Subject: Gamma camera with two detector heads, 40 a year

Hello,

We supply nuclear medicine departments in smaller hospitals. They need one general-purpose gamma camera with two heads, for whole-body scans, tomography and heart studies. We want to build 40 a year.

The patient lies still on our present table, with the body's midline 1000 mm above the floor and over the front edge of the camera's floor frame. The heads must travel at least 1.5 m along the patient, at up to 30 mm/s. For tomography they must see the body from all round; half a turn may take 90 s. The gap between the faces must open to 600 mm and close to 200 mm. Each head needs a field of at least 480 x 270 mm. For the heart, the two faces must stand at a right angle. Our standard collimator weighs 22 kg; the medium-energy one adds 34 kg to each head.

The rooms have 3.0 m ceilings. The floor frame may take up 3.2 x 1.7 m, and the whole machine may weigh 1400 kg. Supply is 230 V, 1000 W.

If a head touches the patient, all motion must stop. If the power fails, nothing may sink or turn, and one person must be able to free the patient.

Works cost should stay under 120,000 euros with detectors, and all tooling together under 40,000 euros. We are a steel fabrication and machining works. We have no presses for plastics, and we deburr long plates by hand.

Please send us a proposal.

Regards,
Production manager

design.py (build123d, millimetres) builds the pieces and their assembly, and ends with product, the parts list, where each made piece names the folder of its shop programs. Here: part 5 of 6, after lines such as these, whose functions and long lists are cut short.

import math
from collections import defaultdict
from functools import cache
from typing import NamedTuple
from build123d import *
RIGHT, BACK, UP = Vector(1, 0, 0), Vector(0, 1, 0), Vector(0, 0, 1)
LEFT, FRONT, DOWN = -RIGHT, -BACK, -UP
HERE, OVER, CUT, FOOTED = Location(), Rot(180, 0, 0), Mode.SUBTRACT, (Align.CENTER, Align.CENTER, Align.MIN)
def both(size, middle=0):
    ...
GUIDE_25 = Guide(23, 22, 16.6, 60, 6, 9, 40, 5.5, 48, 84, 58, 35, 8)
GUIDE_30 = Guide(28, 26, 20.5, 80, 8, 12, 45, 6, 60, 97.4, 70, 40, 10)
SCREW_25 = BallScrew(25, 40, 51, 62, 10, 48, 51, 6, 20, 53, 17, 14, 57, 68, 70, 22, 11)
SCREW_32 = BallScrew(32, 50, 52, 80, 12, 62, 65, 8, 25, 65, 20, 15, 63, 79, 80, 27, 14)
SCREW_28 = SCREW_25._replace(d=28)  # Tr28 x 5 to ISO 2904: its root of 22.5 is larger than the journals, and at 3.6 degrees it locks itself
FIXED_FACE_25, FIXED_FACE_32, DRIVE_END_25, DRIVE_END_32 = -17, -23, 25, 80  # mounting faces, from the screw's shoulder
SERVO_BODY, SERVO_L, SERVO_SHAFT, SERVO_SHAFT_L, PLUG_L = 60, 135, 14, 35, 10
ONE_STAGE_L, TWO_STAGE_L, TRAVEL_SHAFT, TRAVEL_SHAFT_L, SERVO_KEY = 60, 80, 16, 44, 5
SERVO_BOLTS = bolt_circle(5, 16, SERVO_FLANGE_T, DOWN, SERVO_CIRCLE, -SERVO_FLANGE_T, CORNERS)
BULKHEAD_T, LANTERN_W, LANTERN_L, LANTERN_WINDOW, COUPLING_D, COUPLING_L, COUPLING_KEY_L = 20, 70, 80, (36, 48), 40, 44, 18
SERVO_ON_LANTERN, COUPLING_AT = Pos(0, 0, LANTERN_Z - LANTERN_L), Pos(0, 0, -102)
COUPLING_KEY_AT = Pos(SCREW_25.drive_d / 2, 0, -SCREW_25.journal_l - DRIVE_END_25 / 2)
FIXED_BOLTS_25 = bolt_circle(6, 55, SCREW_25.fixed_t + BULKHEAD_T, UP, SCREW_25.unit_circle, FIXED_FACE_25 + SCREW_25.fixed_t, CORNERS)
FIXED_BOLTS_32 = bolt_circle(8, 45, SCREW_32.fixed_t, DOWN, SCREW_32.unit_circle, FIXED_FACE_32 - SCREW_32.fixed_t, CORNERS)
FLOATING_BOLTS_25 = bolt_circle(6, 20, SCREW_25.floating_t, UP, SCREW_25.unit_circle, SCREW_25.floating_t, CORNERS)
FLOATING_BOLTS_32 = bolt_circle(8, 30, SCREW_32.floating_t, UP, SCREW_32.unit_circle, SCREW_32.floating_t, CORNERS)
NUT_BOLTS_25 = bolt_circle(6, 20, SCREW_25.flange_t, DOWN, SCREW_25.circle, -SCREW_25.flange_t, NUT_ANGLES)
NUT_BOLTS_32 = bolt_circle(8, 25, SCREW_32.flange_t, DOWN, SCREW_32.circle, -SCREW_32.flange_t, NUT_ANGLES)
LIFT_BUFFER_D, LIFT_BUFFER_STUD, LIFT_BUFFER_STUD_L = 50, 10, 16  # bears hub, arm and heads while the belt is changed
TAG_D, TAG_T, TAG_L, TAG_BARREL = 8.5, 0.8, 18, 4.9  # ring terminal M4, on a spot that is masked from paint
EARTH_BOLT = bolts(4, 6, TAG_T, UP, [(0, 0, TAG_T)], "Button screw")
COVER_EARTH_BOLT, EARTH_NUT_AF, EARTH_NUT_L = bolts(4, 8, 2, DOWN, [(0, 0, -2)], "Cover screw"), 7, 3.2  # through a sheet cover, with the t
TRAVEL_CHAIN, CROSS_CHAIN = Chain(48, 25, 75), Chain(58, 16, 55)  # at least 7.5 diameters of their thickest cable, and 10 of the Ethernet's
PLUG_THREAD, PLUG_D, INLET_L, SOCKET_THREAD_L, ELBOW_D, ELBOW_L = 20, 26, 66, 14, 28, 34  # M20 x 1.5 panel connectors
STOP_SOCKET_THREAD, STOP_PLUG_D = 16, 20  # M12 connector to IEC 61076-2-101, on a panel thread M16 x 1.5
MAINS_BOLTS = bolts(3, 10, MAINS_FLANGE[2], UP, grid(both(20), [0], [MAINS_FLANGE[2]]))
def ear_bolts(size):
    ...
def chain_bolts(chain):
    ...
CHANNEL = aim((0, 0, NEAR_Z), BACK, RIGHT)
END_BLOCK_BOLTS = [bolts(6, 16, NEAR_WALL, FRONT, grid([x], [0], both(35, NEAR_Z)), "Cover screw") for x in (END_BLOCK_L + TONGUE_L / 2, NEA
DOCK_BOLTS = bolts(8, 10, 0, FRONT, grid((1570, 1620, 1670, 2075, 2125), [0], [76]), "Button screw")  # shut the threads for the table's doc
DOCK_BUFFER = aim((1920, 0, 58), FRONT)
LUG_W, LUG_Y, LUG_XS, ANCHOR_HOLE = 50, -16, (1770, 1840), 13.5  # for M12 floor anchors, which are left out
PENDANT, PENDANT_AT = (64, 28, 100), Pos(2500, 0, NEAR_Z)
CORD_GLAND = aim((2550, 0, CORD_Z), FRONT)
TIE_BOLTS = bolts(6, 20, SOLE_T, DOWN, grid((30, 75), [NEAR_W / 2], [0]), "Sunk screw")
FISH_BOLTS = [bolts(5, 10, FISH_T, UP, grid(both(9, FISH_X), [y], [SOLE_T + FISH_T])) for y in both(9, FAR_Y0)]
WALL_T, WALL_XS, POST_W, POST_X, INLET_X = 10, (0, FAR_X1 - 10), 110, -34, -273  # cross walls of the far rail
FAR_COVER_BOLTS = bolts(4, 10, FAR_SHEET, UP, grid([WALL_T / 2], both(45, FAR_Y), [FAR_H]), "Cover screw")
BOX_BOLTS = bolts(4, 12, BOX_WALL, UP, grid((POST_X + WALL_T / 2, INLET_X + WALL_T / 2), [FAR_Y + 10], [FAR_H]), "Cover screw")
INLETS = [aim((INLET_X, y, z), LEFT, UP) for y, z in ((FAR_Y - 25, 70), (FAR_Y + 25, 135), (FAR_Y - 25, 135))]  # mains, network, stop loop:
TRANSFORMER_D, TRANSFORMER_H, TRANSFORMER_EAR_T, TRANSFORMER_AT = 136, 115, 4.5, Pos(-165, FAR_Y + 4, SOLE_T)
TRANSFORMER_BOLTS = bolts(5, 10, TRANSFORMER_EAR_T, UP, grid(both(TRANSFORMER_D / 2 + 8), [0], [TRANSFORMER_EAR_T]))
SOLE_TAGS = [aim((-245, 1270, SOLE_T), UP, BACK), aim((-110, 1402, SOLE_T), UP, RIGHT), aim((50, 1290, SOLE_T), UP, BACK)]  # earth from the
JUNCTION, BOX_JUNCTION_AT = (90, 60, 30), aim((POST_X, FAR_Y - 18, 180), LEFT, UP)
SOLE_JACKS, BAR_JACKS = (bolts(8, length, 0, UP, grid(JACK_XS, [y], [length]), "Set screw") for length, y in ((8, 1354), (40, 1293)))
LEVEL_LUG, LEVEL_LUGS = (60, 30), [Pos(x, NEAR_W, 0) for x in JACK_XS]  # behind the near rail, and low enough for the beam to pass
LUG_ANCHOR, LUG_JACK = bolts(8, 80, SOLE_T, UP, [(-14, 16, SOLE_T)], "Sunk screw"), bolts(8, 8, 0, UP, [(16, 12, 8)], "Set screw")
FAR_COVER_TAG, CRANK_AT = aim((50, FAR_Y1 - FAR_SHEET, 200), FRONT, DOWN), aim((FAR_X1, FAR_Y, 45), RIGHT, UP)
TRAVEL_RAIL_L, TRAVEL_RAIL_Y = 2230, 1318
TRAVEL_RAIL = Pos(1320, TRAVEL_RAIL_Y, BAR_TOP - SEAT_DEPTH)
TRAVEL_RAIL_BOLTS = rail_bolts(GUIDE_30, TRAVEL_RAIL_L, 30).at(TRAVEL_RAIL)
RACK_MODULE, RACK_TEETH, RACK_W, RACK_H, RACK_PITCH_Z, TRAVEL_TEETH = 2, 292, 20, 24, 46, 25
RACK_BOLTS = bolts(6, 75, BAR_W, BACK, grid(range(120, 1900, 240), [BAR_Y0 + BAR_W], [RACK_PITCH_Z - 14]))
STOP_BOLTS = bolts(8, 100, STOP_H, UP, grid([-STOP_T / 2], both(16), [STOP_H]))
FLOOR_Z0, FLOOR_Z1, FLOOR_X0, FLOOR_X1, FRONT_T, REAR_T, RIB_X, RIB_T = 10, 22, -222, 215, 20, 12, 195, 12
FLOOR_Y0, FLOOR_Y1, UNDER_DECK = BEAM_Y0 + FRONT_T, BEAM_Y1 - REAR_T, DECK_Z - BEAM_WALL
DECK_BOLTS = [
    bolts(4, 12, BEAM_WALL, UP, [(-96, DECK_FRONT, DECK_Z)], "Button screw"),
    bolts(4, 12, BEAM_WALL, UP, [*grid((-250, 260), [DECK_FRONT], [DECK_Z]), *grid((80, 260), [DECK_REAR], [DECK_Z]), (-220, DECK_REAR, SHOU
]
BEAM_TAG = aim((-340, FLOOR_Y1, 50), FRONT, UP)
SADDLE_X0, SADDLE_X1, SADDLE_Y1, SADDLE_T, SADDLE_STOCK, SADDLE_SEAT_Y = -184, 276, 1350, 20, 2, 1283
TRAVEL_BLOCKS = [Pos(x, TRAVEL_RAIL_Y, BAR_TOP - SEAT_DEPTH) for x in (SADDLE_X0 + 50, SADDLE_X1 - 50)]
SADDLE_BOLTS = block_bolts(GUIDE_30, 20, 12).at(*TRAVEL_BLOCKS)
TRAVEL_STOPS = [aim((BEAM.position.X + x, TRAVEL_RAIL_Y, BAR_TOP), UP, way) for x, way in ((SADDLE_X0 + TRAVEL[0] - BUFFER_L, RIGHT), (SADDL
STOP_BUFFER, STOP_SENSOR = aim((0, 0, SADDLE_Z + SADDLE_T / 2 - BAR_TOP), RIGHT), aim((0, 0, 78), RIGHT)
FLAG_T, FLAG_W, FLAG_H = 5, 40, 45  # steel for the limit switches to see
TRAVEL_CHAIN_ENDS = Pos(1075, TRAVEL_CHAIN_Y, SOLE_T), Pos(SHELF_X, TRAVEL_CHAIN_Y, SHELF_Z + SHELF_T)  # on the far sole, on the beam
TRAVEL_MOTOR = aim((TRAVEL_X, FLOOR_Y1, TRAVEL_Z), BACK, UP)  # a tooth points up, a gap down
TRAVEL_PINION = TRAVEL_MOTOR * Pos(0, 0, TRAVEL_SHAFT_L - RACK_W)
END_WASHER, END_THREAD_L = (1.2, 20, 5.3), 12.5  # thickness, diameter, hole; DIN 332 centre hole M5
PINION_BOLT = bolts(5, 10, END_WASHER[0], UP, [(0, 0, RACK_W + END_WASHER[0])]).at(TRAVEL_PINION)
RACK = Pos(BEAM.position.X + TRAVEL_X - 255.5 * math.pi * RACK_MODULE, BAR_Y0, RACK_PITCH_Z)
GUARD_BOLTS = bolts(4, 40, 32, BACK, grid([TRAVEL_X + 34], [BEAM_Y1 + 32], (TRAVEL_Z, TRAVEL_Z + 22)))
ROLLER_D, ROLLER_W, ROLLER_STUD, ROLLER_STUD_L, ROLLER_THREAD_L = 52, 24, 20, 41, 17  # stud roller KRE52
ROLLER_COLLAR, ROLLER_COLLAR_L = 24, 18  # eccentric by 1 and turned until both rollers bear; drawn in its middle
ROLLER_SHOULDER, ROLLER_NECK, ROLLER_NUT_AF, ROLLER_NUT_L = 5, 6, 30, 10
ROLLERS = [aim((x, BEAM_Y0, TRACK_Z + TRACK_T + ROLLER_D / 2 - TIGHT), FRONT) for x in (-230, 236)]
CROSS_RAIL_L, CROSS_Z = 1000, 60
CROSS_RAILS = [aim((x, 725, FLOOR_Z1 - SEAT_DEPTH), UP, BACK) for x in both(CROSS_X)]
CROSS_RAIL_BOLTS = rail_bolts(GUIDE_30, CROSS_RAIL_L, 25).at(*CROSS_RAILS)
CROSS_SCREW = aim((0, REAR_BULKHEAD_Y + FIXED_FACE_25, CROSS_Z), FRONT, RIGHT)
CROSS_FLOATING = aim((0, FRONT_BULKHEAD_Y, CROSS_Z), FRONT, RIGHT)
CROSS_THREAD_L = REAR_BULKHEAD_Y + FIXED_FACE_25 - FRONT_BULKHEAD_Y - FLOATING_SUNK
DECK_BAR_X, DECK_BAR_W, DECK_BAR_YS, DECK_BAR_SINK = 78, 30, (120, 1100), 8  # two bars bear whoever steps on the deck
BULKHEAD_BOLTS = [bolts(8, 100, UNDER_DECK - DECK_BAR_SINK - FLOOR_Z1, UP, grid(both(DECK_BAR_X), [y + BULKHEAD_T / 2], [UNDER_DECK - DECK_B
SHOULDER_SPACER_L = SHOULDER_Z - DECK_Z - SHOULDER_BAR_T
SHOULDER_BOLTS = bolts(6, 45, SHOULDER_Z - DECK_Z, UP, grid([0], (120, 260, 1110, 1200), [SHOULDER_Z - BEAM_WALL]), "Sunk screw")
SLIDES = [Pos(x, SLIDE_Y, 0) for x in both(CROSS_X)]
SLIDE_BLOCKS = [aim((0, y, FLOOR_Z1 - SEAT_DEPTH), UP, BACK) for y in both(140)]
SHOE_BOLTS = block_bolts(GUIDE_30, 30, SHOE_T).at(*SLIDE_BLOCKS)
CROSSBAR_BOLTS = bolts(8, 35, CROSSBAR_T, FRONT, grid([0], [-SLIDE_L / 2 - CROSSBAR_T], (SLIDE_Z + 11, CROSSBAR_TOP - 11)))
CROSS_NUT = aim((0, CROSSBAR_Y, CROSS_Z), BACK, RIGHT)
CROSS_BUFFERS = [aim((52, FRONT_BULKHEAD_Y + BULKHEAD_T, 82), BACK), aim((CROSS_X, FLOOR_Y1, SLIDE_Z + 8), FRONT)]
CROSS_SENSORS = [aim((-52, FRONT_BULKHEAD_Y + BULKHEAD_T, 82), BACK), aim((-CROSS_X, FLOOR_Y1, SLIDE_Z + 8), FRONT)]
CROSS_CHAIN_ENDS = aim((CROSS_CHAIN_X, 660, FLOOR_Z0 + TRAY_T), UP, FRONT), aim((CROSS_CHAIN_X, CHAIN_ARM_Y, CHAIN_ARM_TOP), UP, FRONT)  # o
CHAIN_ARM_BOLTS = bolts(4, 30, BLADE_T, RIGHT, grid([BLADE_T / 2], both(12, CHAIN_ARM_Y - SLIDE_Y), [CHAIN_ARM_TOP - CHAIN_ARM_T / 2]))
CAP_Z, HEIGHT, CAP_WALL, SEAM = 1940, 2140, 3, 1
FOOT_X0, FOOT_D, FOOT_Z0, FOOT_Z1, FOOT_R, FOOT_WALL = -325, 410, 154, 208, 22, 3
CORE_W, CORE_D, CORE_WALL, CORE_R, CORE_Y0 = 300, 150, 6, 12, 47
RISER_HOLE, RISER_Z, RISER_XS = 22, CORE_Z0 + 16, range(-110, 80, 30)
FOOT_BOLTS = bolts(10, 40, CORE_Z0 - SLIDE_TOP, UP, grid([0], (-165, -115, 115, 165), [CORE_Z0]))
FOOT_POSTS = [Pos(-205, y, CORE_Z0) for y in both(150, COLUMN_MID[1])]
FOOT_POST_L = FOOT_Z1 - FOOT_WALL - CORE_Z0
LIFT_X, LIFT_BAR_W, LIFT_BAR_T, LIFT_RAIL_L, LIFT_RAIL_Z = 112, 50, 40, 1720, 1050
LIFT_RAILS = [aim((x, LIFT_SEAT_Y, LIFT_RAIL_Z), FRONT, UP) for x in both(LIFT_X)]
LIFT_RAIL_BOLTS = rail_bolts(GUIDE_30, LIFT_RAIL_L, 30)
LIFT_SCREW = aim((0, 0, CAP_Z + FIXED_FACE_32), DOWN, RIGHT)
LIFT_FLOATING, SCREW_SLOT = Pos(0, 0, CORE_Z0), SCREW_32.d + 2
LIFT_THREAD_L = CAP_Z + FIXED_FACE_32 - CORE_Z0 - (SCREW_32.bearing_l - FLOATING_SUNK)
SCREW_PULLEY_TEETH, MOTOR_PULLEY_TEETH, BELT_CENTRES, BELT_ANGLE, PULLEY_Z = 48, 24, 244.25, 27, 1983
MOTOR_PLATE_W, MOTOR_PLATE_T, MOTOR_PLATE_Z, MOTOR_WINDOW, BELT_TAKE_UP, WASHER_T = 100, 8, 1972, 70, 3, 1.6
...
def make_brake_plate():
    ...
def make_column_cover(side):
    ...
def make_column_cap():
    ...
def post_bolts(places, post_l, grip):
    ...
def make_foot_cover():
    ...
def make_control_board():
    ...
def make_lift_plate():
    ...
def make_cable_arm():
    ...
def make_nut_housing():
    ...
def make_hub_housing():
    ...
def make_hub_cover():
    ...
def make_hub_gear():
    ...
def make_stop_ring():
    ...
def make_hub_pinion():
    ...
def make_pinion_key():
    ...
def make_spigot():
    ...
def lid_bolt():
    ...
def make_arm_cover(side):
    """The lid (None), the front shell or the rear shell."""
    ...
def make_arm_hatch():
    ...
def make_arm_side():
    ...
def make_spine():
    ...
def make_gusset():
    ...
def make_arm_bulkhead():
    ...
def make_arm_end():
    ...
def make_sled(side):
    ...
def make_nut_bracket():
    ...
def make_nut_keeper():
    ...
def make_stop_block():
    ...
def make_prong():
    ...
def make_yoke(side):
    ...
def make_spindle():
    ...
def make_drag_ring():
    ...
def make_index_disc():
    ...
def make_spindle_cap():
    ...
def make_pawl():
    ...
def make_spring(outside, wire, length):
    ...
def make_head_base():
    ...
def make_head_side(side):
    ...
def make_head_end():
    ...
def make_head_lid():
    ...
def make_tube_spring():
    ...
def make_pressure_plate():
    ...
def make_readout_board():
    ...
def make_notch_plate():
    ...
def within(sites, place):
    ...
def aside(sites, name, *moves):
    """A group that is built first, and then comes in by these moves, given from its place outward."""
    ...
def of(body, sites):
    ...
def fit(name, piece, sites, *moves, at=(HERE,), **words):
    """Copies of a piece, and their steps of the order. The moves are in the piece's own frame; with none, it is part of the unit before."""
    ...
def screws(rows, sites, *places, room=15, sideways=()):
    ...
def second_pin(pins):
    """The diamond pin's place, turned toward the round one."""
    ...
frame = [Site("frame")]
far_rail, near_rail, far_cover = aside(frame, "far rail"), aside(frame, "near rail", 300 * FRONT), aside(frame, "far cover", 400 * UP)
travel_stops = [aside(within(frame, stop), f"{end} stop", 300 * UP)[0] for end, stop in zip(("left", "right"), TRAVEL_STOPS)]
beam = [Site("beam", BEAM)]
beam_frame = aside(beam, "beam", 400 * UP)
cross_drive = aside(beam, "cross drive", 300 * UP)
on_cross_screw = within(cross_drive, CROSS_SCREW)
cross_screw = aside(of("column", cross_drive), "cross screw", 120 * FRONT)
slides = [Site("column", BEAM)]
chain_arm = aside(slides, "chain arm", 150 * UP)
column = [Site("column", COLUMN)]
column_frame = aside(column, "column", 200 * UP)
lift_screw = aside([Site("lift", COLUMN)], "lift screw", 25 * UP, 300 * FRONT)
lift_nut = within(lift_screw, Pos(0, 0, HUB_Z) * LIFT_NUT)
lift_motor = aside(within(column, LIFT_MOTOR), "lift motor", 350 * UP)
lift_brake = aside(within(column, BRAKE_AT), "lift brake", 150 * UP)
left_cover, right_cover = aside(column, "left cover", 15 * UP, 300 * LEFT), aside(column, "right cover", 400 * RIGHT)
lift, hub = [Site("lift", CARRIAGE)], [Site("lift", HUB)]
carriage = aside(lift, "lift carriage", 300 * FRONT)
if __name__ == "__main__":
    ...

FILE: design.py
    hub_bearing = aside(of("arm", within(hub, AXIS)), "hub bearing", 300 * DOWN)
    hub_drive = aside(hub, "rotation drive", 250 * RIGHT)
    hub_pinion = of("hub pinion", within(hub_drive, PINION_AXIS))
    keyed_pinion = aside(hub_pinion, "hub pinion", 120 * DOWN)
    arm_brake = aside(hub, "arm brake", 250 * RIGHT)
    brake_pinion = of("brake pinion", within(arm_brake, HOLD_AXIS))
    keyed_brake_pinion = aside(brake_pinion, "brake pinion", 120 * DOWN)
    arm = of("arm", hub)
    arm_frame = aside(arm, "arm", 200 * LEFT)
    halves = [within(arm, half)[0] for half in HALVES]
    half_sleds, sleds = of("sled", halves), of("sled", arm + arm)
    radial_drives = aside(arm, "radial drives", 300 * FRONT)
    radial_drive = [within(radial_drives, half)[0] for half in HALVES]
    on_radial_screw = within(radial_drive, RADIAL_SCREW)
    radial_screw = aside(of("sled", radial_drive), "radial screw", 120 * UP)
    arm_ends = aside(halves, "arm end", 100 * UP)
    prongs = [within([sled], Pos(0, 0, side * PRONG_Z))[0] for sled, side in zip(sleds, (1, -1))]
    yokes = [within([sled], yoke_at(side))[0] for sled, side in zip(sleds, (1, -1))]
    swivels = within(yokes, SWIVEL)
    hung = of("head", [within(arm, head_at(side))[0] for side in (1, -1)])
    heads = aside(hung, "head", 200 * RIGHT)
    spindles = within(hung, HEAD_SWIVEL)
    head_spindles = aside(within(heads, HEAD_SWIVEL), "spindle", 60 * DOWN)
    crystals, lids = aside(heads, "crystal", 300 * UP), aside(heads, "head lid", 100 * UP)
    head_covers, collimators = aside(hung, "head cover", 250 * UP), aside(hung, "collimator", 100 * DOWN)
    locks = [within([swivel], pawl_at(side))[0] for swivel, side in zip(swivels, (1, -1))]
    solenoids = aside(locks, "solenoid", 40 * DOWN)
    pawls = of("pawl", solenoids)
    covers_earthed = [*within(far_cover, FAR_COVER_TAG), *within(left_cover, COVER_TAGS[-1]), *within(right_cover, COVER_TAGS[1])]
    head_elbows = [within([cover], HEAD_ELBOW * Rot(0, 0, -side * 90))[0] for cover, side in zip(head_covers, (1, -1))]
    trays = [within([head], place)[0] for head in heads for place in HANDLES]
    handles = [site._replace(body=f"{site.body} {end} handle") for site, end in zip(trays, ("first", "second") * 2)]
    tubes, posts = [Pos(*p) for p in TUBE_PLACES], [Pos(*p) for p in POST_PLACES]
    board_posts = [Pos(*p, PRESS_Z + PRESS_T) for p in POST_PLACES + PROP_PLACES]
    control_posts = [CONTROL_AT * Pos(p) for p in CONTROL_HOLES]
    swivel_posts = [within([yoke], post)[0] for yoke, side in zip(yokes, (1, -1)) for post in yoke_posts(side)]

    assembly = Compound(children=[
        *fit("Far sole", make_far_sole(), far_rail),  # Far sole
        *fit("Guide bar", make_guide_bar(), far_rail, 100 * UP),  # Guide bar
        *fit("Kerb", make_kerb(), far_rail, 200 * UP),  # Kerb
        *fit("Left rail wall", make_rail_wall(True), far_rail, 300 * UP, at=[Pos(WALL_XS[0], 0, 0)]),  # Left rail wall
        *fit("Right rail wall", make_rail_wall(False), far_rail, 300 * UP, at=[Pos(WALL_XS[1], 0, 0)]),  # Right rail wall
        *fit("Box post", make_box_post(), far_rail, 300 * UP),  # Box post
        *fit("Inlet plate", make_inlet_plate(), far_rail, 300 * UP),  # Inlet plate
        *screws(SOLE_JACKS, frame),  # Set screw M8x8
        *screws(BAR_JACKS, frame),  # Set screw M8x40
        *fit("Travel rail", make_rail(GUIDE_30, TRAVEL_RAIL_L), frame, 300 * UP, at=[TRAVEL_RAIL]),  # Travel rail
        *screws(TRAVEL_RAIL_BOLTS, frame),  # Cap screw M8x30
        *fit("Rack", make_rack(), frame, 300 * UP, at=[RACK]),  # Rack
        *screws(RACK_BOLTS, frame),  # Cap screw M6x75
        *fit("Guide block 30", make_guide_block(GUIDE_30), beam, 2060 * LEFT, 300 * UP, at=TRAVEL_BLOCKS[1:]),  # Guide block 30
        *fit("Guide block 30", make_guide_block(GUIDE_30), beam, 1700 * LEFT, 300 * UP, at=TRAVEL_BLOCKS[:1]),  # Guide block 30
        *fit("Travel stop", make_travel_stop(), travel_stops),  # Travel stop
        *fit("Buffer", make_buffer(), travel_stops, 30 * UP, at=[STOP_BUFFER]),  # Buffer
        *fit("Limit switch", make_limit_switch(), travel_stops, 30 * UP, at=[STOP_SENSOR]),  # Limit switch
        *screws(STOP_BOLTS, frame, *TRAVEL_STOPS),  # Cap screw M8x100
        *fit("Junction", make_unit(JUNCTION), frame, 100 * UP, at=[BOX_JUNCTION_AT]),  # Junction
        *screws(ear_bolts(JUNCTION), frame, BOX_JUNCTION_AT),  # Cap screw M4x8
        *fit("Transformer", make_transformer(), frame, 300 * UP, at=[TRANSFORMER_AT]),  # Transformer
        *screws(TRANSFORMER_BOLTS, frame, TRANSFORMER_AT, room=150),  # Cap screw M5x10
        *fit("Earth tag", make_earth_tag(), frame, 300 * UP, at=SOLE_TAGS),  # Earth tag
        *screws(EARTH_BOLT, frame, *SOLE_TAGS),  # Button screw M4x6
        *fit("Mains inlet", make_mains_inlet(), frame, 60 * UP, at=INLETS[:1]),  # Mains inlet
        *screws(MAINS_BOLTS, frame, INLETS[0], room=70),  # Cap screw M3x10
        *fit("Network inlet", make_round_inlet(PLUG_THREAD, PLUG_D), frame, 60 * UP, at=INLETS[1:2]),  # Network inlet
        *fit("Stop loop inlet", make_round_inlet(STOP_SOCKET_THREAD, STOP_PLUG_D), frame, 60 * UP, at=INLETS[2:]),  # Stop loop inlet
        *fit("Travel chain end", make_chain_end(TRAVEL_CHAIN), frame, 100 * UP, at=TRAVEL_CHAIN_ENDS[:1]),  # Travel chain end
        *screws(chain_bolts(TRAVEL_CHAIN), frame, TRAVEL_CHAIN_ENDS[0]),  # Sunk screw M4x8

        *fit("Beam floor", make_beam_floor(), beam_frame),  # Beam floor
        *fit("Beam rib", make_beam_rib(), beam_frame, 150 * UP, at=[Pos(x, 0, 0) for x in both(RIB_X)]),  # Beam rib
        *fit("Chain tray", make_chain_tray(), beam_frame, 100 * LEFT),  # Chain tray
        *fit("Beam front", make_beam_front(), beam_frame, 100 * FRONT),  # Beam front
        *fit("Beam rear", make_beam_rear(), beam_frame, 100 * BACK),  # Beam rear
        *fit("Saddle", make_saddle(), beam_frame, 100 * BACK),  # Saddle
        *fit("Switch flag", make_switch_flag(), beam_frame, 100 * UP, at=[Pos(x, 0, 0) for x in (SADDLE_X0 + FLAG_T / 2, SADDLE_X1 - FLAG_T / 2)]),  # Switch flag
        *fit("Chain shelf", make_chain_shelf(), beam_frame, 100 * UP),  # Chain shelf
        *fit("Travel chain end", make_chain_end(TRAVEL_CHAIN), beam_frame, 100 * UP, at=TRAVEL_CHAIN_ENDS[1:]),  # Travel chain end
        *screws(chain_bolts(TRAVEL_CHAIN), beam_frame, TRAVEL_CHAIN_ENDS[1]),  # Sunk screw M4x8
        *fit("Earth tag", make_earth_tag(), beam_frame, 30 * UP, at=[BEAM_TAG]),  # Earth tag
        *screws(EARTH_BOLT, beam_frame, BEAM_TAG),  # Button screw M4x6
        *fit("Travel motor", make_servo(TWO_STAGE_L, TRAVEL_SHAFT), beam_frame, 60 * DOWN, 200 * RIGHT, at=[TRAVEL_MOTOR]),  # Travel motor
        *fit("Travel motor shaft", make_servo_shaft(TRAVEL_SHAFT, TRAVEL_SHAFT_L), of("travel pinion", beam_frame), at=[TRAVEL_MOTOR]),  # Travel motor shaft
        *screws(SERVO_BOLTS, beam_frame, TRAVEL_MOTOR, room=250),  # Cap screw M5x16
        *fit("Travel pinion", make_travel_pinion(), of("travel pinion", beam_frame), 50 * UP, at=[TRAVEL_PINION]),  # Travel pinion
        *fit("End washer", make_spacer(*END_WASHER), of("travel pinion", beam_frame), 30 * UP, at=[TRAVEL_PINION * Pos(0, 0, RACK_W)]),  # End washer
        *screws(PINION_BOLT, of("travel pinion", beam_frame)),  # Cap screw M5x10
        *fit("Pinion guard", make_pinion_guard(), beam_frame, 100 * BACK),  # Pinion guard
        *screws(GUARD_BOLTS, beam_frame),  # Cap screw M4x40
        *fit("Roller spacer", make_spacer(ROLLER_SHOULDER, 32, ROLLER_COLLAR + 0.2), beam_frame, 30 * UP, at=ROLLERS),  # Roller spacer
        *fit("Roller stud", make_roller_stud(), beam_frame, 60 * UP, at=ROLLERS),  # Roller stud

        *fit("Roller", make_roller(), of("left roller", beam_frame), at=ROLLERS[:1]),  # Roller
        *fit("Roller", make_roller(), of("right roller", beam_frame), at=ROLLERS[1:]),  # Roller
        *fit("Roller nut", make_nut(ROLLER_STUD, ROLLER_NUT_AF, ROLLER_NUT_L), beam_frame, 40 * UP, at=[roller * Pos(0, 0, -FRONT_T) * OVER for roller in ROLLERS]),  # Roller nut
        *screws(SADDLE_BOLTS, beam),  # Cap screw M8x20

        *fit("Near channel", make_near_channel(), near_rail, at=[CHANNEL]),  # Near channel
        *fit("Near sole", make_near_sole(), near_rail, 50 * DOWN),  # Near sole
        *fit("Floor lug", make_floor_lug(), near_rail, 100 * FRONT, at=[Pos(x, LUG_Y, 0) for x in LUG_XS]),  # Floor lug
        *fit("Level lug", make_level_lug(), near_rail, 100 * BACK, at=LEVEL_LUGS),  # Level lug
        *screws(LUG_JACK, near_rail, *LEVEL_LUGS),  # Set screw M8x8
        *fit("Track strip", make_track_strip(), near_rail, 100 * BACK),  # Track strip
        *fit("Left end block", make_end_block(False), near_rail, 100 * LEFT),  # Left end block
        *fit("Right end block", make_end_block(True), near_rail, 100 * RIGHT),  # Right end block
        *screws(END_BLOCK_BOLTS[0], near_rail),  # Cover screw M6x16
        *screws(END_BLOCK_BOLTS[1], near_rail),  # Cover screw M6x16
        *fit("Floor tie", make_floor_tie(), near_rail, 50 * DOWN),  # Floor tie
        *screws(TIE_BOLTS, near_rail),  # Sunk screw M6x20
        *fit("Fishplate", make_fishplate(), frame, 300 * UP),  # Fishplate
        *screws(FISH_BOLTS[0], frame),  # Cap screw M5x10
        *screws(FISH_BOLTS[1], frame),  # Cap screw M5x10
        *screws(DOCK_BOLTS, frame),  # Button screw M8x10
        *fit("Dock buffer", make_buffer(), frame, 30 * UP, at=[DOCK_BUFFER]),  # Dock buffer
        *fit("Cord gland", make_cord_gland(), frame, 30 * UP, at=[CORD_GLAND]),  # Cord gland
        *fit("Pendant", make_pendant(), frame, 100 * FRONT, at=[PENDANT_AT]),  # Pendant

        *fit("Cross rail", make_rail(GUIDE_30, CROSS_RAIL_L), beam, 200 * UP, at=CROSS_RAILS),  # Cross rail
        *screws(CROSS_RAIL_BOLTS, beam),  # Cap screw M8x25
        *fit("Buffer", make_buffer(), beam, 30 * UP, at=CROSS_BUFFERS[1:]),  # Buffer
        *fit("Limit switch", make_limit_switch(), beam, 30 * UP, at=CROSS_SENSORS[1:]),  # Limit switch
        *fit("Guide block 30", make_guide_block(GUIDE_30), slides, 980 * LEFT, 200 * UP, at=[slide * SLIDE_BLOCKS[1] for slide in SLIDES]),  # Guide block 30
        *fit("Guide block 30", make_guide_block(GUIDE_30), slides, 700 * LEFT, 200 * UP, at=[slide * SLIDE_BLOCKS[0] for slide in SLIDES]),  # Guide block 30
        *fit("Cross slide", make_cross_slide(), slides, 200 * UP, at=SLIDES),  # Cross slide
        *screws(SHOE_BOLTS, slides, *SLIDES),  # Cap screw M8x30
        *fit("Cross chain end", make_chain_end(CROSS_CHAIN), beam, 200 * UP, at=CROSS_CHAIN_ENDS[:1]),  # Cross chain end
        *screws(chain_bolts(CROSS_CHAIN), beam, CROSS_CHAIN_ENDS[0]),  # Sunk screw M4x8
        *fit("Chain arm", make_chain_arm(), chain_arm),  # Chain arm
        *fit("Cross chain end", make_chain_end(CROSS_CHAIN), chain_arm, 50 * UP, at=CROSS_CHAIN_ENDS[1:]),  # Cross chain end
        *screws(chain_bolts(CROSS_CHAIN), chain_arm, CROSS_CHAIN_ENDS[1]),  # Sunk screw M4x8
        *screws(CHAIN_ARM_BOLTS, slides, SLIDES[0]),  # Cap screw M4x30
        *fit("Shoulder spacer", make_spacer(SHOULDER_SPACER_L), beam, 50 * UP, at=[Pos(-RIB_X, seat.position.Y, UNDER_DECK) for seat in SHOULDER_BOLTS.seats]),  # Shoulder spacer
        *fit("Shoulder bar", make_shoulder_bar(), beam, 100 * UP, at=[Pos(-RIB_X, 0, 0)]),  # Shoulder bar
        *screws(SHOULDER_BOLTS, beam, Pos(-RIB_X, 0, 0)),  # Sunk screw M6x45
        *fit("Rear bulkhead", make_cross_bulkhead(True), cross_drive),  # Rear bulkhead
        *fit("Fixed support 25", make_fixed_support(SCREW_25, FIXED_FACE_25, 1), on_cross_screw, 60 * UP),  # Fixed support 25
        *fit("Fixed rings 25", make_fixed_rings(SCREW_25), of("cross screw", on_cross_screw)),  # Fixed rings 25
        *fit("Lantern", make_lantern(), on_cross_screw, 60 * DOWN),  # Lantern
        *screws(FIXED_BOLTS_25, on_cross_screw),  # Cap screw M6x55
        *fit("Cross screw", make_ball_screw(SCREW_25, CROSS_THREAD_L, DRIVE_END_25), of("cross screw", cross_screw), at=[CROSS_SCREW]),  # Cross screw
        *fit("Ball nut 25", make_ball_nut(SCREW_25), cross_screw, at=[CROSS_NUT]),  # Ball nut 25
        *fit("Crossbar", make_crossbar(), cross_screw, 250 * BACK),  # Crossbar
        *screws(NUT_BOLTS_25, cross_screw, CROSS_NUT),  # Cap screw M6x20
        *fit("Coupling key", make_key(SERVO_KEY, COUPLING_KEY_L), of("cross screw", on_cross_screw), 4 * RIGHT, 100 * DOWN, at=[COUPLING_KEY_AT]),  # Coupling key
        *fit("Coupling", make_coupling(), of("cross screw", on_cross_screw), 100 * DOWN, at=[COUPLING_AT]),  # Coupling
        *fit("Cross motor", make_servo(0), on_cross_screw, 60 * DOWN, at=[SERVO_ON_LANTERN]),  # Cross motor
        *fit("Cross motor shaft", make_servo_shaft(), of("cross screw", on_cross_screw), at=[SERVO_ON_LANTERN]),  # Cross motor shaft
        *screws(SERVO_BOLTS, on_cross_screw, SERVO_ON_LANTERN),  # Cap screw M5x16
        *fit("Front bulkhead", make_cross_bulkhead(False), cross_drive, 60 * FRONT),  # Front bulkhead
        *fit("Floating support 25", make_floating_support(SCREW_25), cross_drive, 60 * UP, at=[CROSS_FLOATING]),  # Floating support 25
        *fit("Floating ring 25", make_floating_ring(SCREW_25), of("cross screw", cross_drive), at=[CROSS_FLOATING]),  # Floating ring 25
        *screws(FLOATING_BOLTS_25, cross_drive, CROSS_FLOATING),  # Cap screw M6x20
        *fit("Buffer", make_buffer(), cross_drive, 30 * UP, at=CROSS_BUFFERS[:1]),  # Buffer
        *fit("Limit switch", make_limit_switch(), cross_drive, 30 * UP, at=CROSS_SENSORS[:1]),  # Limit switch
        *fit("Deck bar", make_deck_bar(), beam, 100 * UP, at=[Pos(x, 0, 0) for x in both(DECK_BAR_X)]),  # Deck bar
        *screws(BULKHEAD_BOLTS[0], beam),  # Cap screw M8x100
        *screws(BULKHEAD_BOLTS[1], beam),  # Cap screw M8x100
        *screws(CROSSBAR_BOLTS, slides, *SLIDES),  # Cap screw M8x35
        *fit("Middle beam cover", make_beam_cover(0), beam, 200 * UP),  # Middle beam cover
        *fit("Left beam cover", make_beam_cover(-1), beam, 300 * LEFT),  # Left beam cover
        *fit("Right beam cover", make_beam_cover(1), beam, 300 * RIGHT),  # Right beam cover
        *screws(DECK_BOLTS[0], beam),  # Button screw M4x12
        *screws(DECK_BOLTS[1], beam),  # Cover screw M4x12
        *fit("Far cover", make_far_cover(), far_cover),  # Far cover
        *fit("Slot lip", make_slot_lip(), far_cover, 100 * DOWN),  # Slot lip
        *screws(COVER_EARTH_BOLT, covers_earthed[:1]),  # Cover screw M4x8
        *fit("Earth tag", make_earth_tag(), covers_earthed[:1], 20 * UP),  # Earth tag
        *fit("Earth nut", make_nut(EARTH_BOLT.d, EARTH_NUT_AF, EARTH_NUT_L), covers_earthed[:1], 20 * UP, at=[Pos(0, 0, TAG_T)]),  # Earth nut
        *screws(FAR_COVER_BOLTS, frame, *[Pos(x, 0, 0) for x in WALL_XS]),  # Cover screw M4x10
        *fit("End box", make_end_box(), frame, 300 * UP),  # End box
        *screws(BOX_BOLTS, frame),  # Cover screw M4x12
        *fit("Hand crank", make_hand_crank(), frame, 50 * UP, at=[CRANK_AT]),  # Hand crank

        *fit("Core", make_core(), column_frame),  # Core
        *fit("Lift bar", make_lift_bar(), column_frame, 100 * UP, at=LIFT_RAILS),  # Lift bar
        *fit("Foot plate", make_foot_plate(), column_frame, 100 * DOWN),  # Foot plate
        *fit("Top plate", make_top_plate(), column_frame, 100 * UP),  # Top plate
        *fit("Cover tab", make_cover_tab(), column_frame, 100 * UP, at=LOWER_TABS + UPPER_TABS),  # Cover tab
        *screws(FOOT_BOLTS, slides, *SLIDES, room=150),  # Cap screw M10x40
        *fit("Lift rail", make_rail(GUIDE_30, LIFT_RAIL_L), column, 200 * UP, at=LIFT_RAILS),  # Lift rail
        *screws(LIFT_RAIL_BOLTS, column, *LIFT_RAILS),  # Cap screw M8x30
        *fit("Guide block 30", make_guide_block(GUIDE_30), lift, 1050 * RIGHT, at=LIFT_BLOCKS),  # Guide block 30
        *fit("Lift buffer", make_buffer(LIFT_BUFFER_D, LIFT_BUFFER_STUD, LIFT_BUFFER_STUD_L), column, 30 * UP, at=LIFT_BUFFERS),  # Lift buffer
        *fit("Limit switch", make_limit_switch(), column, 30 * UP, at=LIFT_SENSORS),  # Limit switch
        *fit("Floating support 32", make_floating_support(SCREW_32), column, 60 * UP, at=[LIFT_FLOATING]),  # Floating support 32
        *fit("Floating ring 32", make_floating_ring(SCREW_32), of("lift screw", column), at=[LIFT_FLOATING]),  # Floating ring 32
        *screws(FLOATING_BOLTS_32, column, LIFT_FLOATING),  # Cap screw M8x30
        *fit("Lift screw", make_ball_screw(SCREW_32, LIFT_THREAD_L, DRIVE_END_32, LIFT_KEY, LIFT_KEY_L), of("lift screw", lift_screw), at=[LIFT_SCREW]),  # Lift screw
        *fit("Ball nut 32", make_ball_nut(SCREW_32, LIFT_SAFETY_NUT), lift_nut),  # Ball nut 32
        *fit("Safety nut 32", make_safety_nut(SCREW_32), lift_nut, at=[LIFT_SAFETY_NUT]),  # Safety nut 32
        *fit("Nut housing", make_nut_housing(), lift_nut, 850 * UP),  # Nut housing
        *screws(NUT_BOLTS_32, lift_nut),  # Cap screw M8x25
        *fit("Fixed support 32", make_fixed_support(SCREW_32, FIXED_FACE_32, -1), column, 200 * DOWN, at=[LIFT_SCREW]),  # Fixed support 32
        *fit("Fixed rings 32", make_fixed_rings(SCREW_32), of("lift screw", column), at=[LIFT_SCREW]),  # Fixed rings 32
        *screws(FIXED_BOLTS_32, column, LIFT_SCREW),  # Cap screw M8x45
        *fit("Lift key", make_key(LIFT_KEY, LIFT_KEY_L), of("lift screw", column), 50 * RIGHT, at=[LIFT_KEY_AT]),  # Lift key
        *fit("Screw pulley", make_pulley(SCREW_PULLEY_TEETH, SCREW_32.drive_d, LIFT_KEY), of("lift screw", column), 120 * UP, at=[Pos(0, 0, PULLEY_Z)]),  # Screw pulley
        *fit("Motor spacer", make_spacer(MOTOR_PLATE_Z - CAP_Z), column, 100 * UP, at=[LIFT_MOTOR * place * Pos(0, 0, -MOTOR_PLATE_BOLTS.grip) for place in MOTOR_PLATE_BOLTS.seats]),  # Motor spacer
        *fit("Motor plate", make_motor_plate(), lift_motor),  # Motor plate
        *fit("Lift motor", make_servo(ONE_STAGE_L), lift_motor, 60 * DOWN),  # Lift motor
        *fit("Lift motor shaft", make_servo_shaft(), of("lift pulley", lift_motor)),  # Lift motor shaft
        *screws(SERVO_BOLTS, lift_motor),  # Cap screw M5x16
        *fit("Motor pulley", make_pulley(MOTOR_PULLEY_TEETH, SERVO_SHAFT, SERVO_KEY), of("lift pulley", lift_motor), 60 * UP, at=[Pos(0, 0, PULLEY_Z - MOTOR_PLATE_Z)]),  # Motor pulley
        *fit("Washer M6", make_spacer(WASHER_T), column, 30 * UP, at=[LIFT_MOTOR * place * Pos(0, 0, -WASHER_T) for place in MOTOR_PLATE_BOLTS.seats]),  # Washer M6
        *screws(MOTOR_PLATE_BOLTS, column, LIFT_MOTOR),  # Cap screw M6x55
        *fit("Belt", make_belt(), column, at=[BELT_AT], in_place="wound"),  # Belt
        *fit("Brake spacer", make_spacer(BRAKE_Z - BRAKE_PLATE_T - CAP_Z), column, 150 * UP, at=[BRAKE_AT * place * Pos(0, 0, -BRAKE_PLATE_BOLTS.grip) for place in BRAKE_PLATE_BOLTS.seats]),  # Brake spacer
        *fit("Brake plate", make_brake_plate(), lift_brake),  # Brake plate
        *fit("Lift brake", make_lift_brake(), lift_brake, 60 * UP),  # Lift brake
        *fit("Lift brake disc", make_lift_brake_disc(), of("lift screw", lift_brake)),  # Lift brake disc
        *screws(BRAKE_BOLTS, lift_brake),  # Cap screw M5x50
        *screws(BRAKE_PLATE_BOLTS, column, BRAKE_AT),  # Cap screw M6x110
        *fit("Core grommet", make_grommet(RISER_HOLE, CORE_WALL), column, 30 * UP, at=[on_core(x, RISER_Z) for x in RISER_XS]),  # Core grommet
        *fit("Motor supply", make_unit(SUPPLY_48), column, 150 * UP, at=[SUPPLY_48_AT]),  # Motor supply
        *screws(ear_bolts(SUPPLY_48), column, SUPPLY_48_AT),  # Cap screw M4x8
        *fit("Logic supply", make_unit(SUPPLY_24), column, 150 * UP, at=[SUPPLY_24_AT]),  # Logic supply
        *screws(ear_bolts(SUPPLY_24), column, SUPPLY_24_AT),  # Cap screw M4x8
        *fit("Breakers", make_unit(BREAKERS), column, 150 * UP, at=[BREAKERS_AT]),  # Breakers
        *screws(ear_bolts(BREAKERS), column, BREAKERS_AT),  # Cap screw M4x8
        *fit("Network switch", make_unit(NETWORK_SWITCH), column, 150 * UP, at=[COLUMN_SWITCH_AT]),  # Network switch
        *screws(ear_bolts(NETWORK_SWITCH), column, COLUMN_SWITCH_AT),  # Cap screw M4x8
        *fit("Safety relay", make_unit(SAFETY_RELAY), column, 150 * UP, at=[SAFETY_RELAY_AT]),  # Safety relay
        *screws(ear_bolts(SAFETY_RELAY), column, SAFETY_RELAY_AT),  # Cap screw M4x8
        *fit("Contactor", make_unit(CONTACTOR), column, 150 * UP, at=[CONTACTOR_AT]),  # Contactor
        *screws(ear_bolts(CONTACTOR), column, CONTACTOR_AT),  # Cap screw M4x8
        *fit("Shunt regulator", make_unit(SHUNT), column, 150 * UP, at=[SHUNT_AT]),  # Shunt regulator
        *screws(ear_bolts(SHUNT), column, SHUNT_AT),  # Cap screw M4x8
        *fit("Earth tag", make_earth_tag(), column, 30 * UP, at=CORE_TAGS),  # Earth tag
        *screws(EARTH_BOLT, column, *CORE_TAGS),  # Button screw M4x6
        *fit("Servo drive", make_unit(SERVO_DRIVE), column, 150 * UP, at=COLUMN_DRIVES),  # Servo drive
        *screws(ear_bolts(SERVO_DRIVE), column, *COLUMN_DRIVES),  # Cap screw M4x8
        *fit("Board standoff", make_standoff(BOARD_POST_L, 10), column, 30 * UP, at=control_posts),  # Board standoff
        *fit("Control board", make_control_board(), column, 150 * UP, at=[CONTROL_AT * Pos(0, 0, BOARD_POST_L)]),  # Control board
        *screws(BOARD_BOLT, column, *control_posts),  # Cap screw M4x8

        *fit("Hub housing", make_hub_housing(), carriage, at=[HUB_IN_CARRIAGE]),  # Hub housing
        *fit("Neck dowel", make_dowel(*NECK_DOWELS[:2]), carriage, 50 * UP, at=NECK_DOWELS.at(HUB_IN_CARRIAGE).seats[:1]),  # Neck dowel
        *fit("Neck diamond pin", make_diamond_pin(*NECK_DOWELS[:3]), carriage, 50 * UP, at=[second_pin(NECK_DOWELS.at(HUB_IN_CARRIAGE))]),  # Neck diamond pin
        *fit("Lift plate", make_lift_plate(), carriage, 100 * BACK),  # Lift plate
        *screws(NECK_BOLTS, carriage, HUB_IN_CARRIAGE),  # Cap screw M12x50
        *fit("Cable arm", make_cable_arm(), carriage, 50 * BACK),  # Cable arm
        *screws(CABLE_ARM_BOLTS, carriage),  # Cap screw M5x30
        *fit("Earth tag", make_earth_tag(), carriage, 30 * UP, at=[CARRIAGE_TAG]),  # Earth tag
        *screws(EARTH_BOLT, carriage, CARRIAGE_TAG),  # Button screw M4x6
        *screws(CARRIAGE_BOLTS, lift, room=100),  # Cap screw M8x25
        *screws(NUT_HOUSING_BOLTS, lift),  # Cap screw M12x35
        *fit("Left column cover", make_column_cover(-1), left_cover),  # Left column cover
        *fit("Left slot seal", make_slot_seal(-1), left_cover, 50 * BACK),  # Left slot seal
        *screws(COVER_EARTH_BOLT, covers_earthed[1:2]),  # Cover screw M4x8
        *fit("Earth tag", make_earth_tag(), covers_earthed[1:2], 20 * UP),  # Earth tag
        *fit("Earth nut", make_nut(EARTH_BOLT.d, EARTH_NUT_AF, EARTH_NUT_L), covers_earthed[1:2], 20 * UP, at=[Pos(0, 0, TAG_T)]),  # Earth nut
        *fit("Right column cover", make_column_cover(1), right_cover),  # Right column cover
        *fit("Right slot seal", make_slot_seal(1), right_cover, 50 * BACK),  # Right slot seal
        *screws(COVER_EARTH_BOLT, covers_earthed[2:]),  # Cover screw M4x8
        *fit("Earth tag", make_earth_tag(), covers_earthed[2:], 20 * UP),  # Earth tag
        *fit("Earth nut", make_nut(EARTH_BOLT.d, EARTH_NUT_AF, EARTH_NUT_L), covers_earthed[2:], 20 * UP, at=[Pos(0, 0, TAG_T)]),  # Earth nut
        *screws(SIDE_BOLTS[-1], column),  # Cover screw M4x10
        *screws(SIDE_BOLTS[1], column),  # Cover screw M4x10
        *fit("Column cap", make_column_cap(), column, 250 * UP),  # Column cap
        *screws(CAP_BOLTS, column),  # Cover screw M4x12
        *fit("Cover standoff", make_standoff(FOOT_POST_L), column, 30 * UP, at=FOOT_POSTS),  # Cover standoff
        *fit("Foot cover", make_foot_cover(), column, 100 * UP),  # Foot cover
        *screws(post_bolts(FOOT_POSTS, FOOT_POST_L, FOOT_WALL), column),  # Cover screw M4x10
        *fit("Hub outer ring", make_hub_outer_ring(), of("lift", hub_bearing), at=[Pos(0, 0, RING_X)]),  # Hub outer ring
        *fit("Hub inner ring", make_hub_inner_ring(), hub_bearing, at=[Pos(0, 0, RING_X)]),  # Hub inner ring
        *fit("Hub gear", make_hub_gear(), hub_bearing, 50 * UP),  # Hub gear
        *screws(GEAR_BOLTS, hub_bearing),  # Cap screw M10x90
        *fit("Stop peg", make_dowel(*STOP_PEGS[:2]), hub_bearing, 40 * UP, at=STOP_PEGS.seats),  # Stop peg
        *fit("Stop ring", make_stop_ring(), of("stop ring", hub_bearing), 50 * UP),  # Stop ring
        *fit("Encoder ring", make_encoder_ring(), hub_bearing, 50 * UP),  # Encoder ring
        *screws(RING_BOLTS, hub, AXIS),  # Cap screw M10x45
        *fit("Hub pin", make_dowel(*HUB_PIN[:2]), hub, 80 * UP, at=HUB_PIN.seats),  # Hub pin
        *fit("Needle bearing", make_needle_bearing(), hub, 200 * UP, at=[UNIT_AT, HOLD_AT]),  # Needle bearing
        *fit("Rotation motor", make_rotation_motor(), hub_drive, at=[UNIT_AT]),  # Rotation motor
        *fit("Rotation sleeve", make_rotation_sleeve(), hub_pinion),  # Rotation sleeve
        *fit("Hub pinion", make_hub_pinion(), keyed_pinion),  # Hub pinion
        *fit("Pinion key", make_pinion_key(), keyed_pinion, 30 * RIGHT),  # Pinion key
        *screws(UNIT_BOLTS, hub, room=200),  # Cap screw M8x30
        *fit("Arm brake", make_arm_brake(), arm_brake, at=[HOLD_AT]),  # Arm brake
        *fit("Arm brake sleeve", make_rotation_sleeve(), brake_pinion),  # Arm brake sleeve
        *fit("Hub pinion", make_hub_pinion(), keyed_brake_pinion),  # Hub pinion
        *fit("Pinion key", make_pinion_key(), keyed_brake_pinion, 30 * RIGHT),  # Pinion key
        *screws(HOLD_BOLTS, hub, room=200),  # Cap screw M8x30
        *fit("Encoder reader", make_encoder_reader(), hub, 80 * UP, at=[READER_AT]),  # Encoder reader
        *fit("Grease plug", make_grease_plug(), hub, 30 * UP, at=[GREASE_PLUG]),  # Grease plug
        *fit("Cover standoff", make_standoff(HUB_POST_L), hub, 30 * UP, at=HUB_POSTS),  # Cover standoff
        *fit("Hub cover", make_hub_cover(), hub, 250 * RIGHT),  # Hub cover
        *screws(post_bolts(HUB_POSTS, HUB_POST_L, HUB_COVER_WALL), hub),  # Cover screw M4x10

        *fit("Spigot", make_spigot(), arm, 100 * DOWN, at=[AXIS]),  # Spigot

        *fit("Arm side", make_arm_side(), arm_frame),  # Arm side
        *fit("Spine", make_spine(), arm_frame, 100 * LEFT),  # Spine
        *fit("Gusset", make_gusset(), arm_frame, 100 * BACK, at=[Pos(0, 0, z) for z in GUSSET_ZS]),  # Gusset
        *fit("Cover tab", make_cover_tab(), arm_frame, 100 * UP, at=ARM_TABS),  # Cover tab
        *fit("Gusset grommet", make_grommet(GUSSET_HOLE, GUSSET_T), arm_frame, 30 * UP, at=[Pos(*GUSSET_WAY, z + GUSSET_T / 2) for z in GUSSET_ZS[1:3]]),  # Gusset grommet
        *screws(ARM_BOLTS, arm, AXIS),  # Cap screw M10x70
        *fit("Radial rail", make_rail(GUIDE_25, RADIAL_RAIL_L), arm, 200 * UP, at=RADIAL_RAILS),  # Radial rail
        *screws(RADIAL_RAIL_BOLTS, arm),  # Cap screw M6x25
        *fit("Guide block 25", make_guide_block(GUIDE_25), half_sleds, 300 * RIGHT, at=RADIAL_BLOCKS),  # Guide block 25
        *fit("Upper sled", make_sled(1), sleds[:1], 200 * FRONT),  # Upper sled
        *fit("Lower sled", make_sled(-1), sleds[1:], 200 * FRONT),  # Lower sled
        *screws(SLED_BOLTS, half_sleds),  # Cap screw M6x20
        *fit("Stop block", make_stop_block(), halves, 150 * FRONT),  # Stop block
        *screws(STOP_BLOCK_BOLTS, halves),  # Cap screw M10x40
        *fit("Prong", make_prong(), prongs, 150 * FRONT),  # Prong
        *screws(PRONG_BOLTS, prongs),  # Cap screw M10x90
        *fit("Arm bulkhead", make_arm_bulkhead(), radial_drive[:1]),  # Arm bulkhead
        *fit("Fixed support 25", make_fixed_support(SCREW_25, FIXED_FACE_25, 1), on_radial_screw, 60 * UP),  # Fixed support 25
        *fit("Fixed rings 25", make_fixed_rings(SCREW_25), of("radial screw", on_radial_screw)),  # Fixed rings 25
        *fit("Lantern", make_lantern(), on_radial_screw, 60 * DOWN),  # Lantern
        *screws(FIXED_BOLTS_25, on_radial_screw),  # Cap screw M6x55
        *fit("Radial screw", make_lead_screw(), of("radial screw", radial_screw), at=[RADIAL_SCREW]),  # Radial screw
        *fit("Radial nut", make_ball_nut(SCREW_28, RADIAL_SAFETY_NUT), radial_screw, at=[RADIAL_NUT]),  # Radial nut
        *fit("Radial safety nut", make_safety_nut(SCREW_28), radial_screw, at=[RADIAL_NUT * RADIAL_SAFETY_NUT]),  # Radial safety nut
        *fit("Nut bracket", make_nut_bracket(), radial_screw, 250 * UP, at=[RADIAL_NUT]),  # Nut bracket
        *screws(NUT_BOLTS_25, radial_screw, RADIAL_NUT),  # Cap screw M6x20
        *fit("Nut keeper", make_nut_keeper(), radial_screw, 200 * UP, at=[RADIAL_NUT]),  # Nut keeper
        *screws(NUT_KEEPER_BOLTS, radial_screw, RADIAL_NUT),  # Cap screw M6x20
        *fit("Coupling key", make_key(SERVO_KEY, COUPLING_KEY_L), of("radial screw", on_radial_screw), 4 * RIGHT, 100 * DOWN, at=[COUPLING_KEY_AT]),  # Coupling key
        *fit("Coupling", make_coupling(), of("radial screw", on_radial_screw), 100 * DOWN, at=[COUPLING_AT]),  # Coupling
        *fit("Radial motor", make_servo(ONE_STAGE_L), on_radial_screw, 60 * DOWN, at=[SERVO_ON_LANTERN]),  # Radial motor
        *fit("Radial motor shaft", make_servo_shaft(), of("radial screw", on_radial_screw), at=[SERVO_ON_LANTERN]),  # Radial motor shaft
        *screws(SERVO_BOLTS, on_radial_screw, SERVO_ON_LANTERN),  # Cap screw M5x16
        *fit("Buffer", make_buffer(), radial_drive, 30 * UP, at=RADIAL_BUFFERS[:1]),  # Buffer
        *fit("Steel stop", make_steel_stop(), radial_drive, 30 * UP, at=[INNER_STOP]),  # Steel stop
        *fit("Limit switch", make_limit_switch(), radial_drive, 30 * UP, at=RADIAL_SENSORS[:1]),  # Limit switch
        *screws(MIDDLE_BOLTS, halves[:1]),  # Cap screw M10x30
        *screws(BRACKET_BOLTS, half_sleds, RADIAL_NUT),  # Cap screw M8x90
        *fit("Arm end", make_arm_end(), arm_ends),  # Arm end
        *fit("Floating support 25", make_floating_support(SCREW_25), arm_ends, 60 * UP, at=[RADIAL_FLOATING]),  # Floating support 25
        *fit("Floating ring 25", make_floating_ring(SCREW_25), of("radial screw", arm_ends), at=[RADIAL_FLOATING]),  # Floating ring 25
        *screws(FLOATING_BOLTS_25, arm_ends, RADIAL_FLOATING),  # Cap screw M6x20
        *fit("Buffer", make_buffer(), arm_ends, 30 * UP, at=RADIAL_BUFFERS[1:]),  # Buffer
        *fit("Limit switch", make_limit_switch(), arm_ends, 30 * UP, at=RADIAL_SENSORS[1:]),  # Limit switch
        *screws(END_PLATE_BOLTS, halves),  # Sunk screw M6x25
        *fit("Servo drive", make_unit(SERVO_DRIVE), halves, 100 * UP, at=ARM_DRIVES),  # Servo drive
        *screws(ear_bolts(SERVO_DRIVE), halves, *ARM_DRIVES),  # Cap screw M4x8
        *fit("Junction", make_unit(JUNCTION), arm, 100 * UP, at=[JUNCTION_AT]),  # Junction
        *screws(ear_bolts(JUNCTION), arm, JUNCTION_AT),  # Cap screw M4x8
        *fit("Network switch", make_unit(NETWORK_SWITCH), arm, 100 * UP, at=[ARM_SWITCH_AT]),  # Network switch
        *screws(ear_bolts(NETWORK_SWITCH), arm, ARM_SWITCH_AT),  # Cap screw M4x8
        *fit("Earth tag", make_earth_tag(), arm, 30 * UP, at=[ARM_TAG]),  # Earth tag
        *screws(EARTH_BOLT, arm, ARM_TAG),  # Button screw M4x6
        *fit("Arm elbow", make_elbow(HOSE_X), arm, 30 * UP, at=ARM_ELBOWS),  # Arm elbow
        *fit("Arm hatch", make_arm_hatch(), arm, 50 * RIGHT, at=HATCHES),  # Arm hatch
        *screws(HATCH_BOLTS, arm, *HATCHES),  # Cover screw M4x8
        *fit("Front arm cover", make_arm_cover(-1), arm, 450 * LEFT),  # Front arm cover
        *fit("Cover sleeve", make_spacer(ARM_WALL, COVER_SLEEVE_D, 8.4), arm, 30 * UP, at=[ARM_COVER_BOLTS[0].seats[0] * Pos(0, 0, -ARM_WALL)]),  # Cover sleeve
        *screws(ARM_COVER_BOLTS[0], arm),  # Button screw M8x16
        *screws(ARM_COVER_BOLTS[1], arm),  # Cover screw M4x16
        *fit("Rear arm cover", make_arm_cover(1), arm, 200 * BACK),  # Rear arm cover
        *screws(ARM_TAB_BOLTS, arm),  # Cover screw M4x12
        *fit("Crank plug", make_grommet(CRANK_HOLE, ARM_WALL, blind=True), arm, 30 * UP, at=CRANK_HOLES),  # Crank plug
        *fit("Cover standoff", make_standoff(LID_POST_L), halves[:1], 30 * UP, at=[LID_POST]),  # Cover standoff
        *fit("Arm lid", make_arm_cover(None), arm, 100 * FRONT),  # Arm lid
        *screws(lid_bolt(), arm),  # Cover screw M4x10
        *screws(RIM_BOLTS, arm),  # Cover screw M4x12
        *fit("Upper yoke", make_yoke(1), yokes[:1], 100 * LEFT),  # Upper yoke
        *fit("Lower yoke", make_yoke(-1), yokes[1:], 100 * LEFT),  # Lower yoke
        *screws(tenon_screws(1), sleds[:1]),  # Cap screw M10x40
        *screws(tenon_screws(-1), sleds[1:]),  # Cap screw M10x40
        *screws(prong_screws(1), sleds[:1]),  # Cap screw M10x40
        *screws(prong_screws(-1), sleds[1:]),  # Cap screw M10x40
        *fit("Swivel cup", make_swivel_cup(), swivels, 60 * DOWN),  # Swivel cup
        *fit("Swivel cones", make_swivel_cones(), of("head", swivels)),  # Swivel cones

        *fit("Head base", make_head_base(), heads),  # Head base
        *fit("Spindle wall", make_head_side(-1), heads, 100 * UP),  # Spindle wall
        *fit("Handle wall", make_head_side(1), heads, 100 * UP),  # Handle wall
        *fit("Head end", make_head_end(), heads, 250 * UP, at=[HERE, Rot(0, 0, 180)]),  # Head end
        *fit("Lead side", make_lead_side(), heads, 250 * UP, at=[HERE, Rot(0, 0, 180)]),  # Lead side
        *fit("Lead end", make_lead_end(), heads, 250 * UP, at=[HERE, Rot(0, 0, 180)]),  # Lead end
        *fit("Crystal can", make_crystal_can(), crystals),  # Crystal can
        *fit("Crystal", make_slab(2, FRAME_Z1 + 2, FRAME_Z1 + 2 + CRYSTAL_T), crystals),  # Crystal
        *fit("Crystal window", make_slab(2, FRAME_Z1 + 2 + CRYSTAL_T, CAN_Z1), crystals),  # Crystal window
        *screws(CAN_BOLTS, heads),  # Sunk screw M5x20
        *fit("Light guide", make_slab(0, CAN_Z1, TUBE_Z), heads, 200 * UP),  # Light guide
        *fit("Tube standoff", make_standoff(PRESS_Z - CAN_Z1), heads, 200 * UP, at=[post * Pos(0, 0, CAN_Z1) for post in posts]),  # Tube standoff
        *fit("Photomultiplier", make_tube(), heads, 200 * UP, at=[tube * Pos(0, 0, TUBE_Z) for tube in tubes]),  # Photomultiplier
        *fit("Tube sleeve", make_sleeve(), heads, 150 * UP, at=[tube * Pos(0, 0, TUBE_Z) for tube in tubes]),  # Tube sleeve
        *fit("Tube spring", make_tube_spring(), heads, 100 * UP, at=[tube * Pos(0, 0, SPRING_Z) for tube in tubes]),  # Tube spring
        *fit("Pressure plate", make_pressure_plate(), heads, 100 * UP, at=[Pos(0, 0, PRESS_Z)]),  # Pressure plate
        *fit("Board standoff", make_standoff(BOARD_POST_L, 10), heads, 60 * UP, at=board_posts),  # Board standoff
        *fit("Readout board", make_readout_board(), heads, 100 * UP, at=[Pos(0, 0, READOUT_Z)]),  # Readout board
        *screws(BOARD_BOLT, heads, *board_posts),  # Cap screw M4x8
        *fit("Head lid", make_head_lid(), lids),  # Head lid
        *fit("Lead lid", make_lead_lid(), lids, 50 * DOWN),  # Lead lid
        *fit("Lid gasket", make_lid_gasket(), lids, 30 * DOWN),  # Lid gasket
        *fit("Lid handle", make_lid_handle(), lids, 50 * UP, at=LID_HANDLES),  # Lid handle
        *screws(ear_bolts(LID_HANDLE), lids, *LID_HANDLES),  # Cap screw M4x8
        *screws(LID_BOLTS, heads),  # Button screw M5x16
        *fit("Lid gland", make_lid_gland(), heads, 30 * UP),  # Lid gland
        *fit("Lead hood", make_lead_hood(), heads, 60 * UP, at=[HOOD_AT]),  # Lead hood
        *screws(ear_bolts(HOOD), heads, HOOD_AT),  # Cap screw M4x8
        *fit("Processor", make_unit(PROCESSOR), heads, 60 * UP, at=[PROCESSOR_AT]),  # Processor
        *screws(ear_bolts(PROCESSOR), heads, PROCESSOR_AT),  # Cap screw M4x8
        *fit("High voltage module", make_unit(HIGH_VOLTAGE), heads, 60 * UP, at=[HIGH_VOLTAGE_AT]),  # High voltage module
        *screws(ear_bolts(HIGH_VOLTAGE), heads, HIGH_VOLTAGE_AT),  # Cap screw M4x8
        *fit("Blower", make_blower(), heads, 60 * UP, at=[BLOWER_AT]),  # Blower
        *screws(ear_bolts(BLOWER), heads, BLOWER_AT),  # Cap screw M4x8
        *fit("Earth tag", make_earth_tag(), heads, 30 * UP, at=[HEAD_TAG]),  # Earth tag
        *screws(EARTH_BOLT, heads, HEAD_TAG),  # Button screw M4x6
        *fit("Handle tray", make_handle_tray(), trays, 50 * UP),  # Handle tray
        *fit("Handle", make_handle(), handles, at=[HANDLE_AXIS]),  # Handle
        *screws(HANDLE_BOLTS, trays),  # Button screw M6x12
        *fit("Guide pin", make_guide_pin(), heads, 30 * UP, at=[pin * OVER for pin in GUIDE_PINS]),  # Guide pin
        *fit("Pad contact", make_pad_contact(), heads, 30 * UP, at=[CONTACT_AT * OVER]),  # Pad contact
        *fit("Collimator switch", make_collimator_switch(), heads, 30 * UP, at=[COLLIMATOR_SWITCH_AT]),  # Collimator switch
        *fit("Spindle", make_spindle(), head_spindles),  # Spindle
        *fit("Stop pin", make_dowel(PIN_D, PIN_L), head_spindles, 30 * UP, at=[PIN_AT * OVER]),  # Stop pin
        *screws(SPINDLE_BOLTS, heads, HEAD_SWIVEL),  # Cap screw M8x16
        *fit("Drag spring", make_disc_stack(), within(heads, HEAD_SWIVEL), 60 * DOWN, at=DRAG_SPRINGS),  # Drag spring
        *fit("Drag ring", make_drag_ring(), within(heads, HEAD_SWIVEL), 60 * DOWN),  # Drag ring
        *fit("Notch standoff", make_standoff(NOTCH_POST_L), heads, 40 * UP, at=NOTCH_POSTS),  # Notch standoff
        *fit("Notch plate", make_notch_plate(), heads, 60 * LEFT),  # Notch plate
        *screws(post_bolts(NOTCH_POSTS, NOTCH_POST_L, NOTCH_PLATE_T), heads),  # Cover screw M4x10
        *fit("Spindle shim", make_spacer(SHIM_T, SHIM_D, SWIVEL_D), spindles, 40 * DOWN, at=[Pos(0, 0, -SHIM_T)]),  # Spindle shim
        *fit("Index disc", make_index_disc(), spindles, 40 * DOWN),  # Index disc
        *fit("Spindle cap", make_spindle_cap(), spindles, 40 * DOWN),  # Spindle cap
        *screws(SPINDLE_CAP_BOLTS, spindles),  # Sunk screw M6x20
        *fit("Solenoid", make_solenoid(), solenoids),  # Solenoid
        *fit("Pawl switch", make_pawl_switch(), solenoids),  # Pawl switch
        *fit("Plunger", make_plunger(), pawls),  # Plunger
        *fit("Pawl spring", make_spring(*PAWL_SPRING), solenoids, 40 * DOWN, at=[PAWL_AXIS]),  # Pawl spring
        *fit("Pawl", make_pawl(), pawls, 30 * LEFT),  # Pawl
        *screws(SOLENOID_BOLTS, locks),  # Button screw M4x12
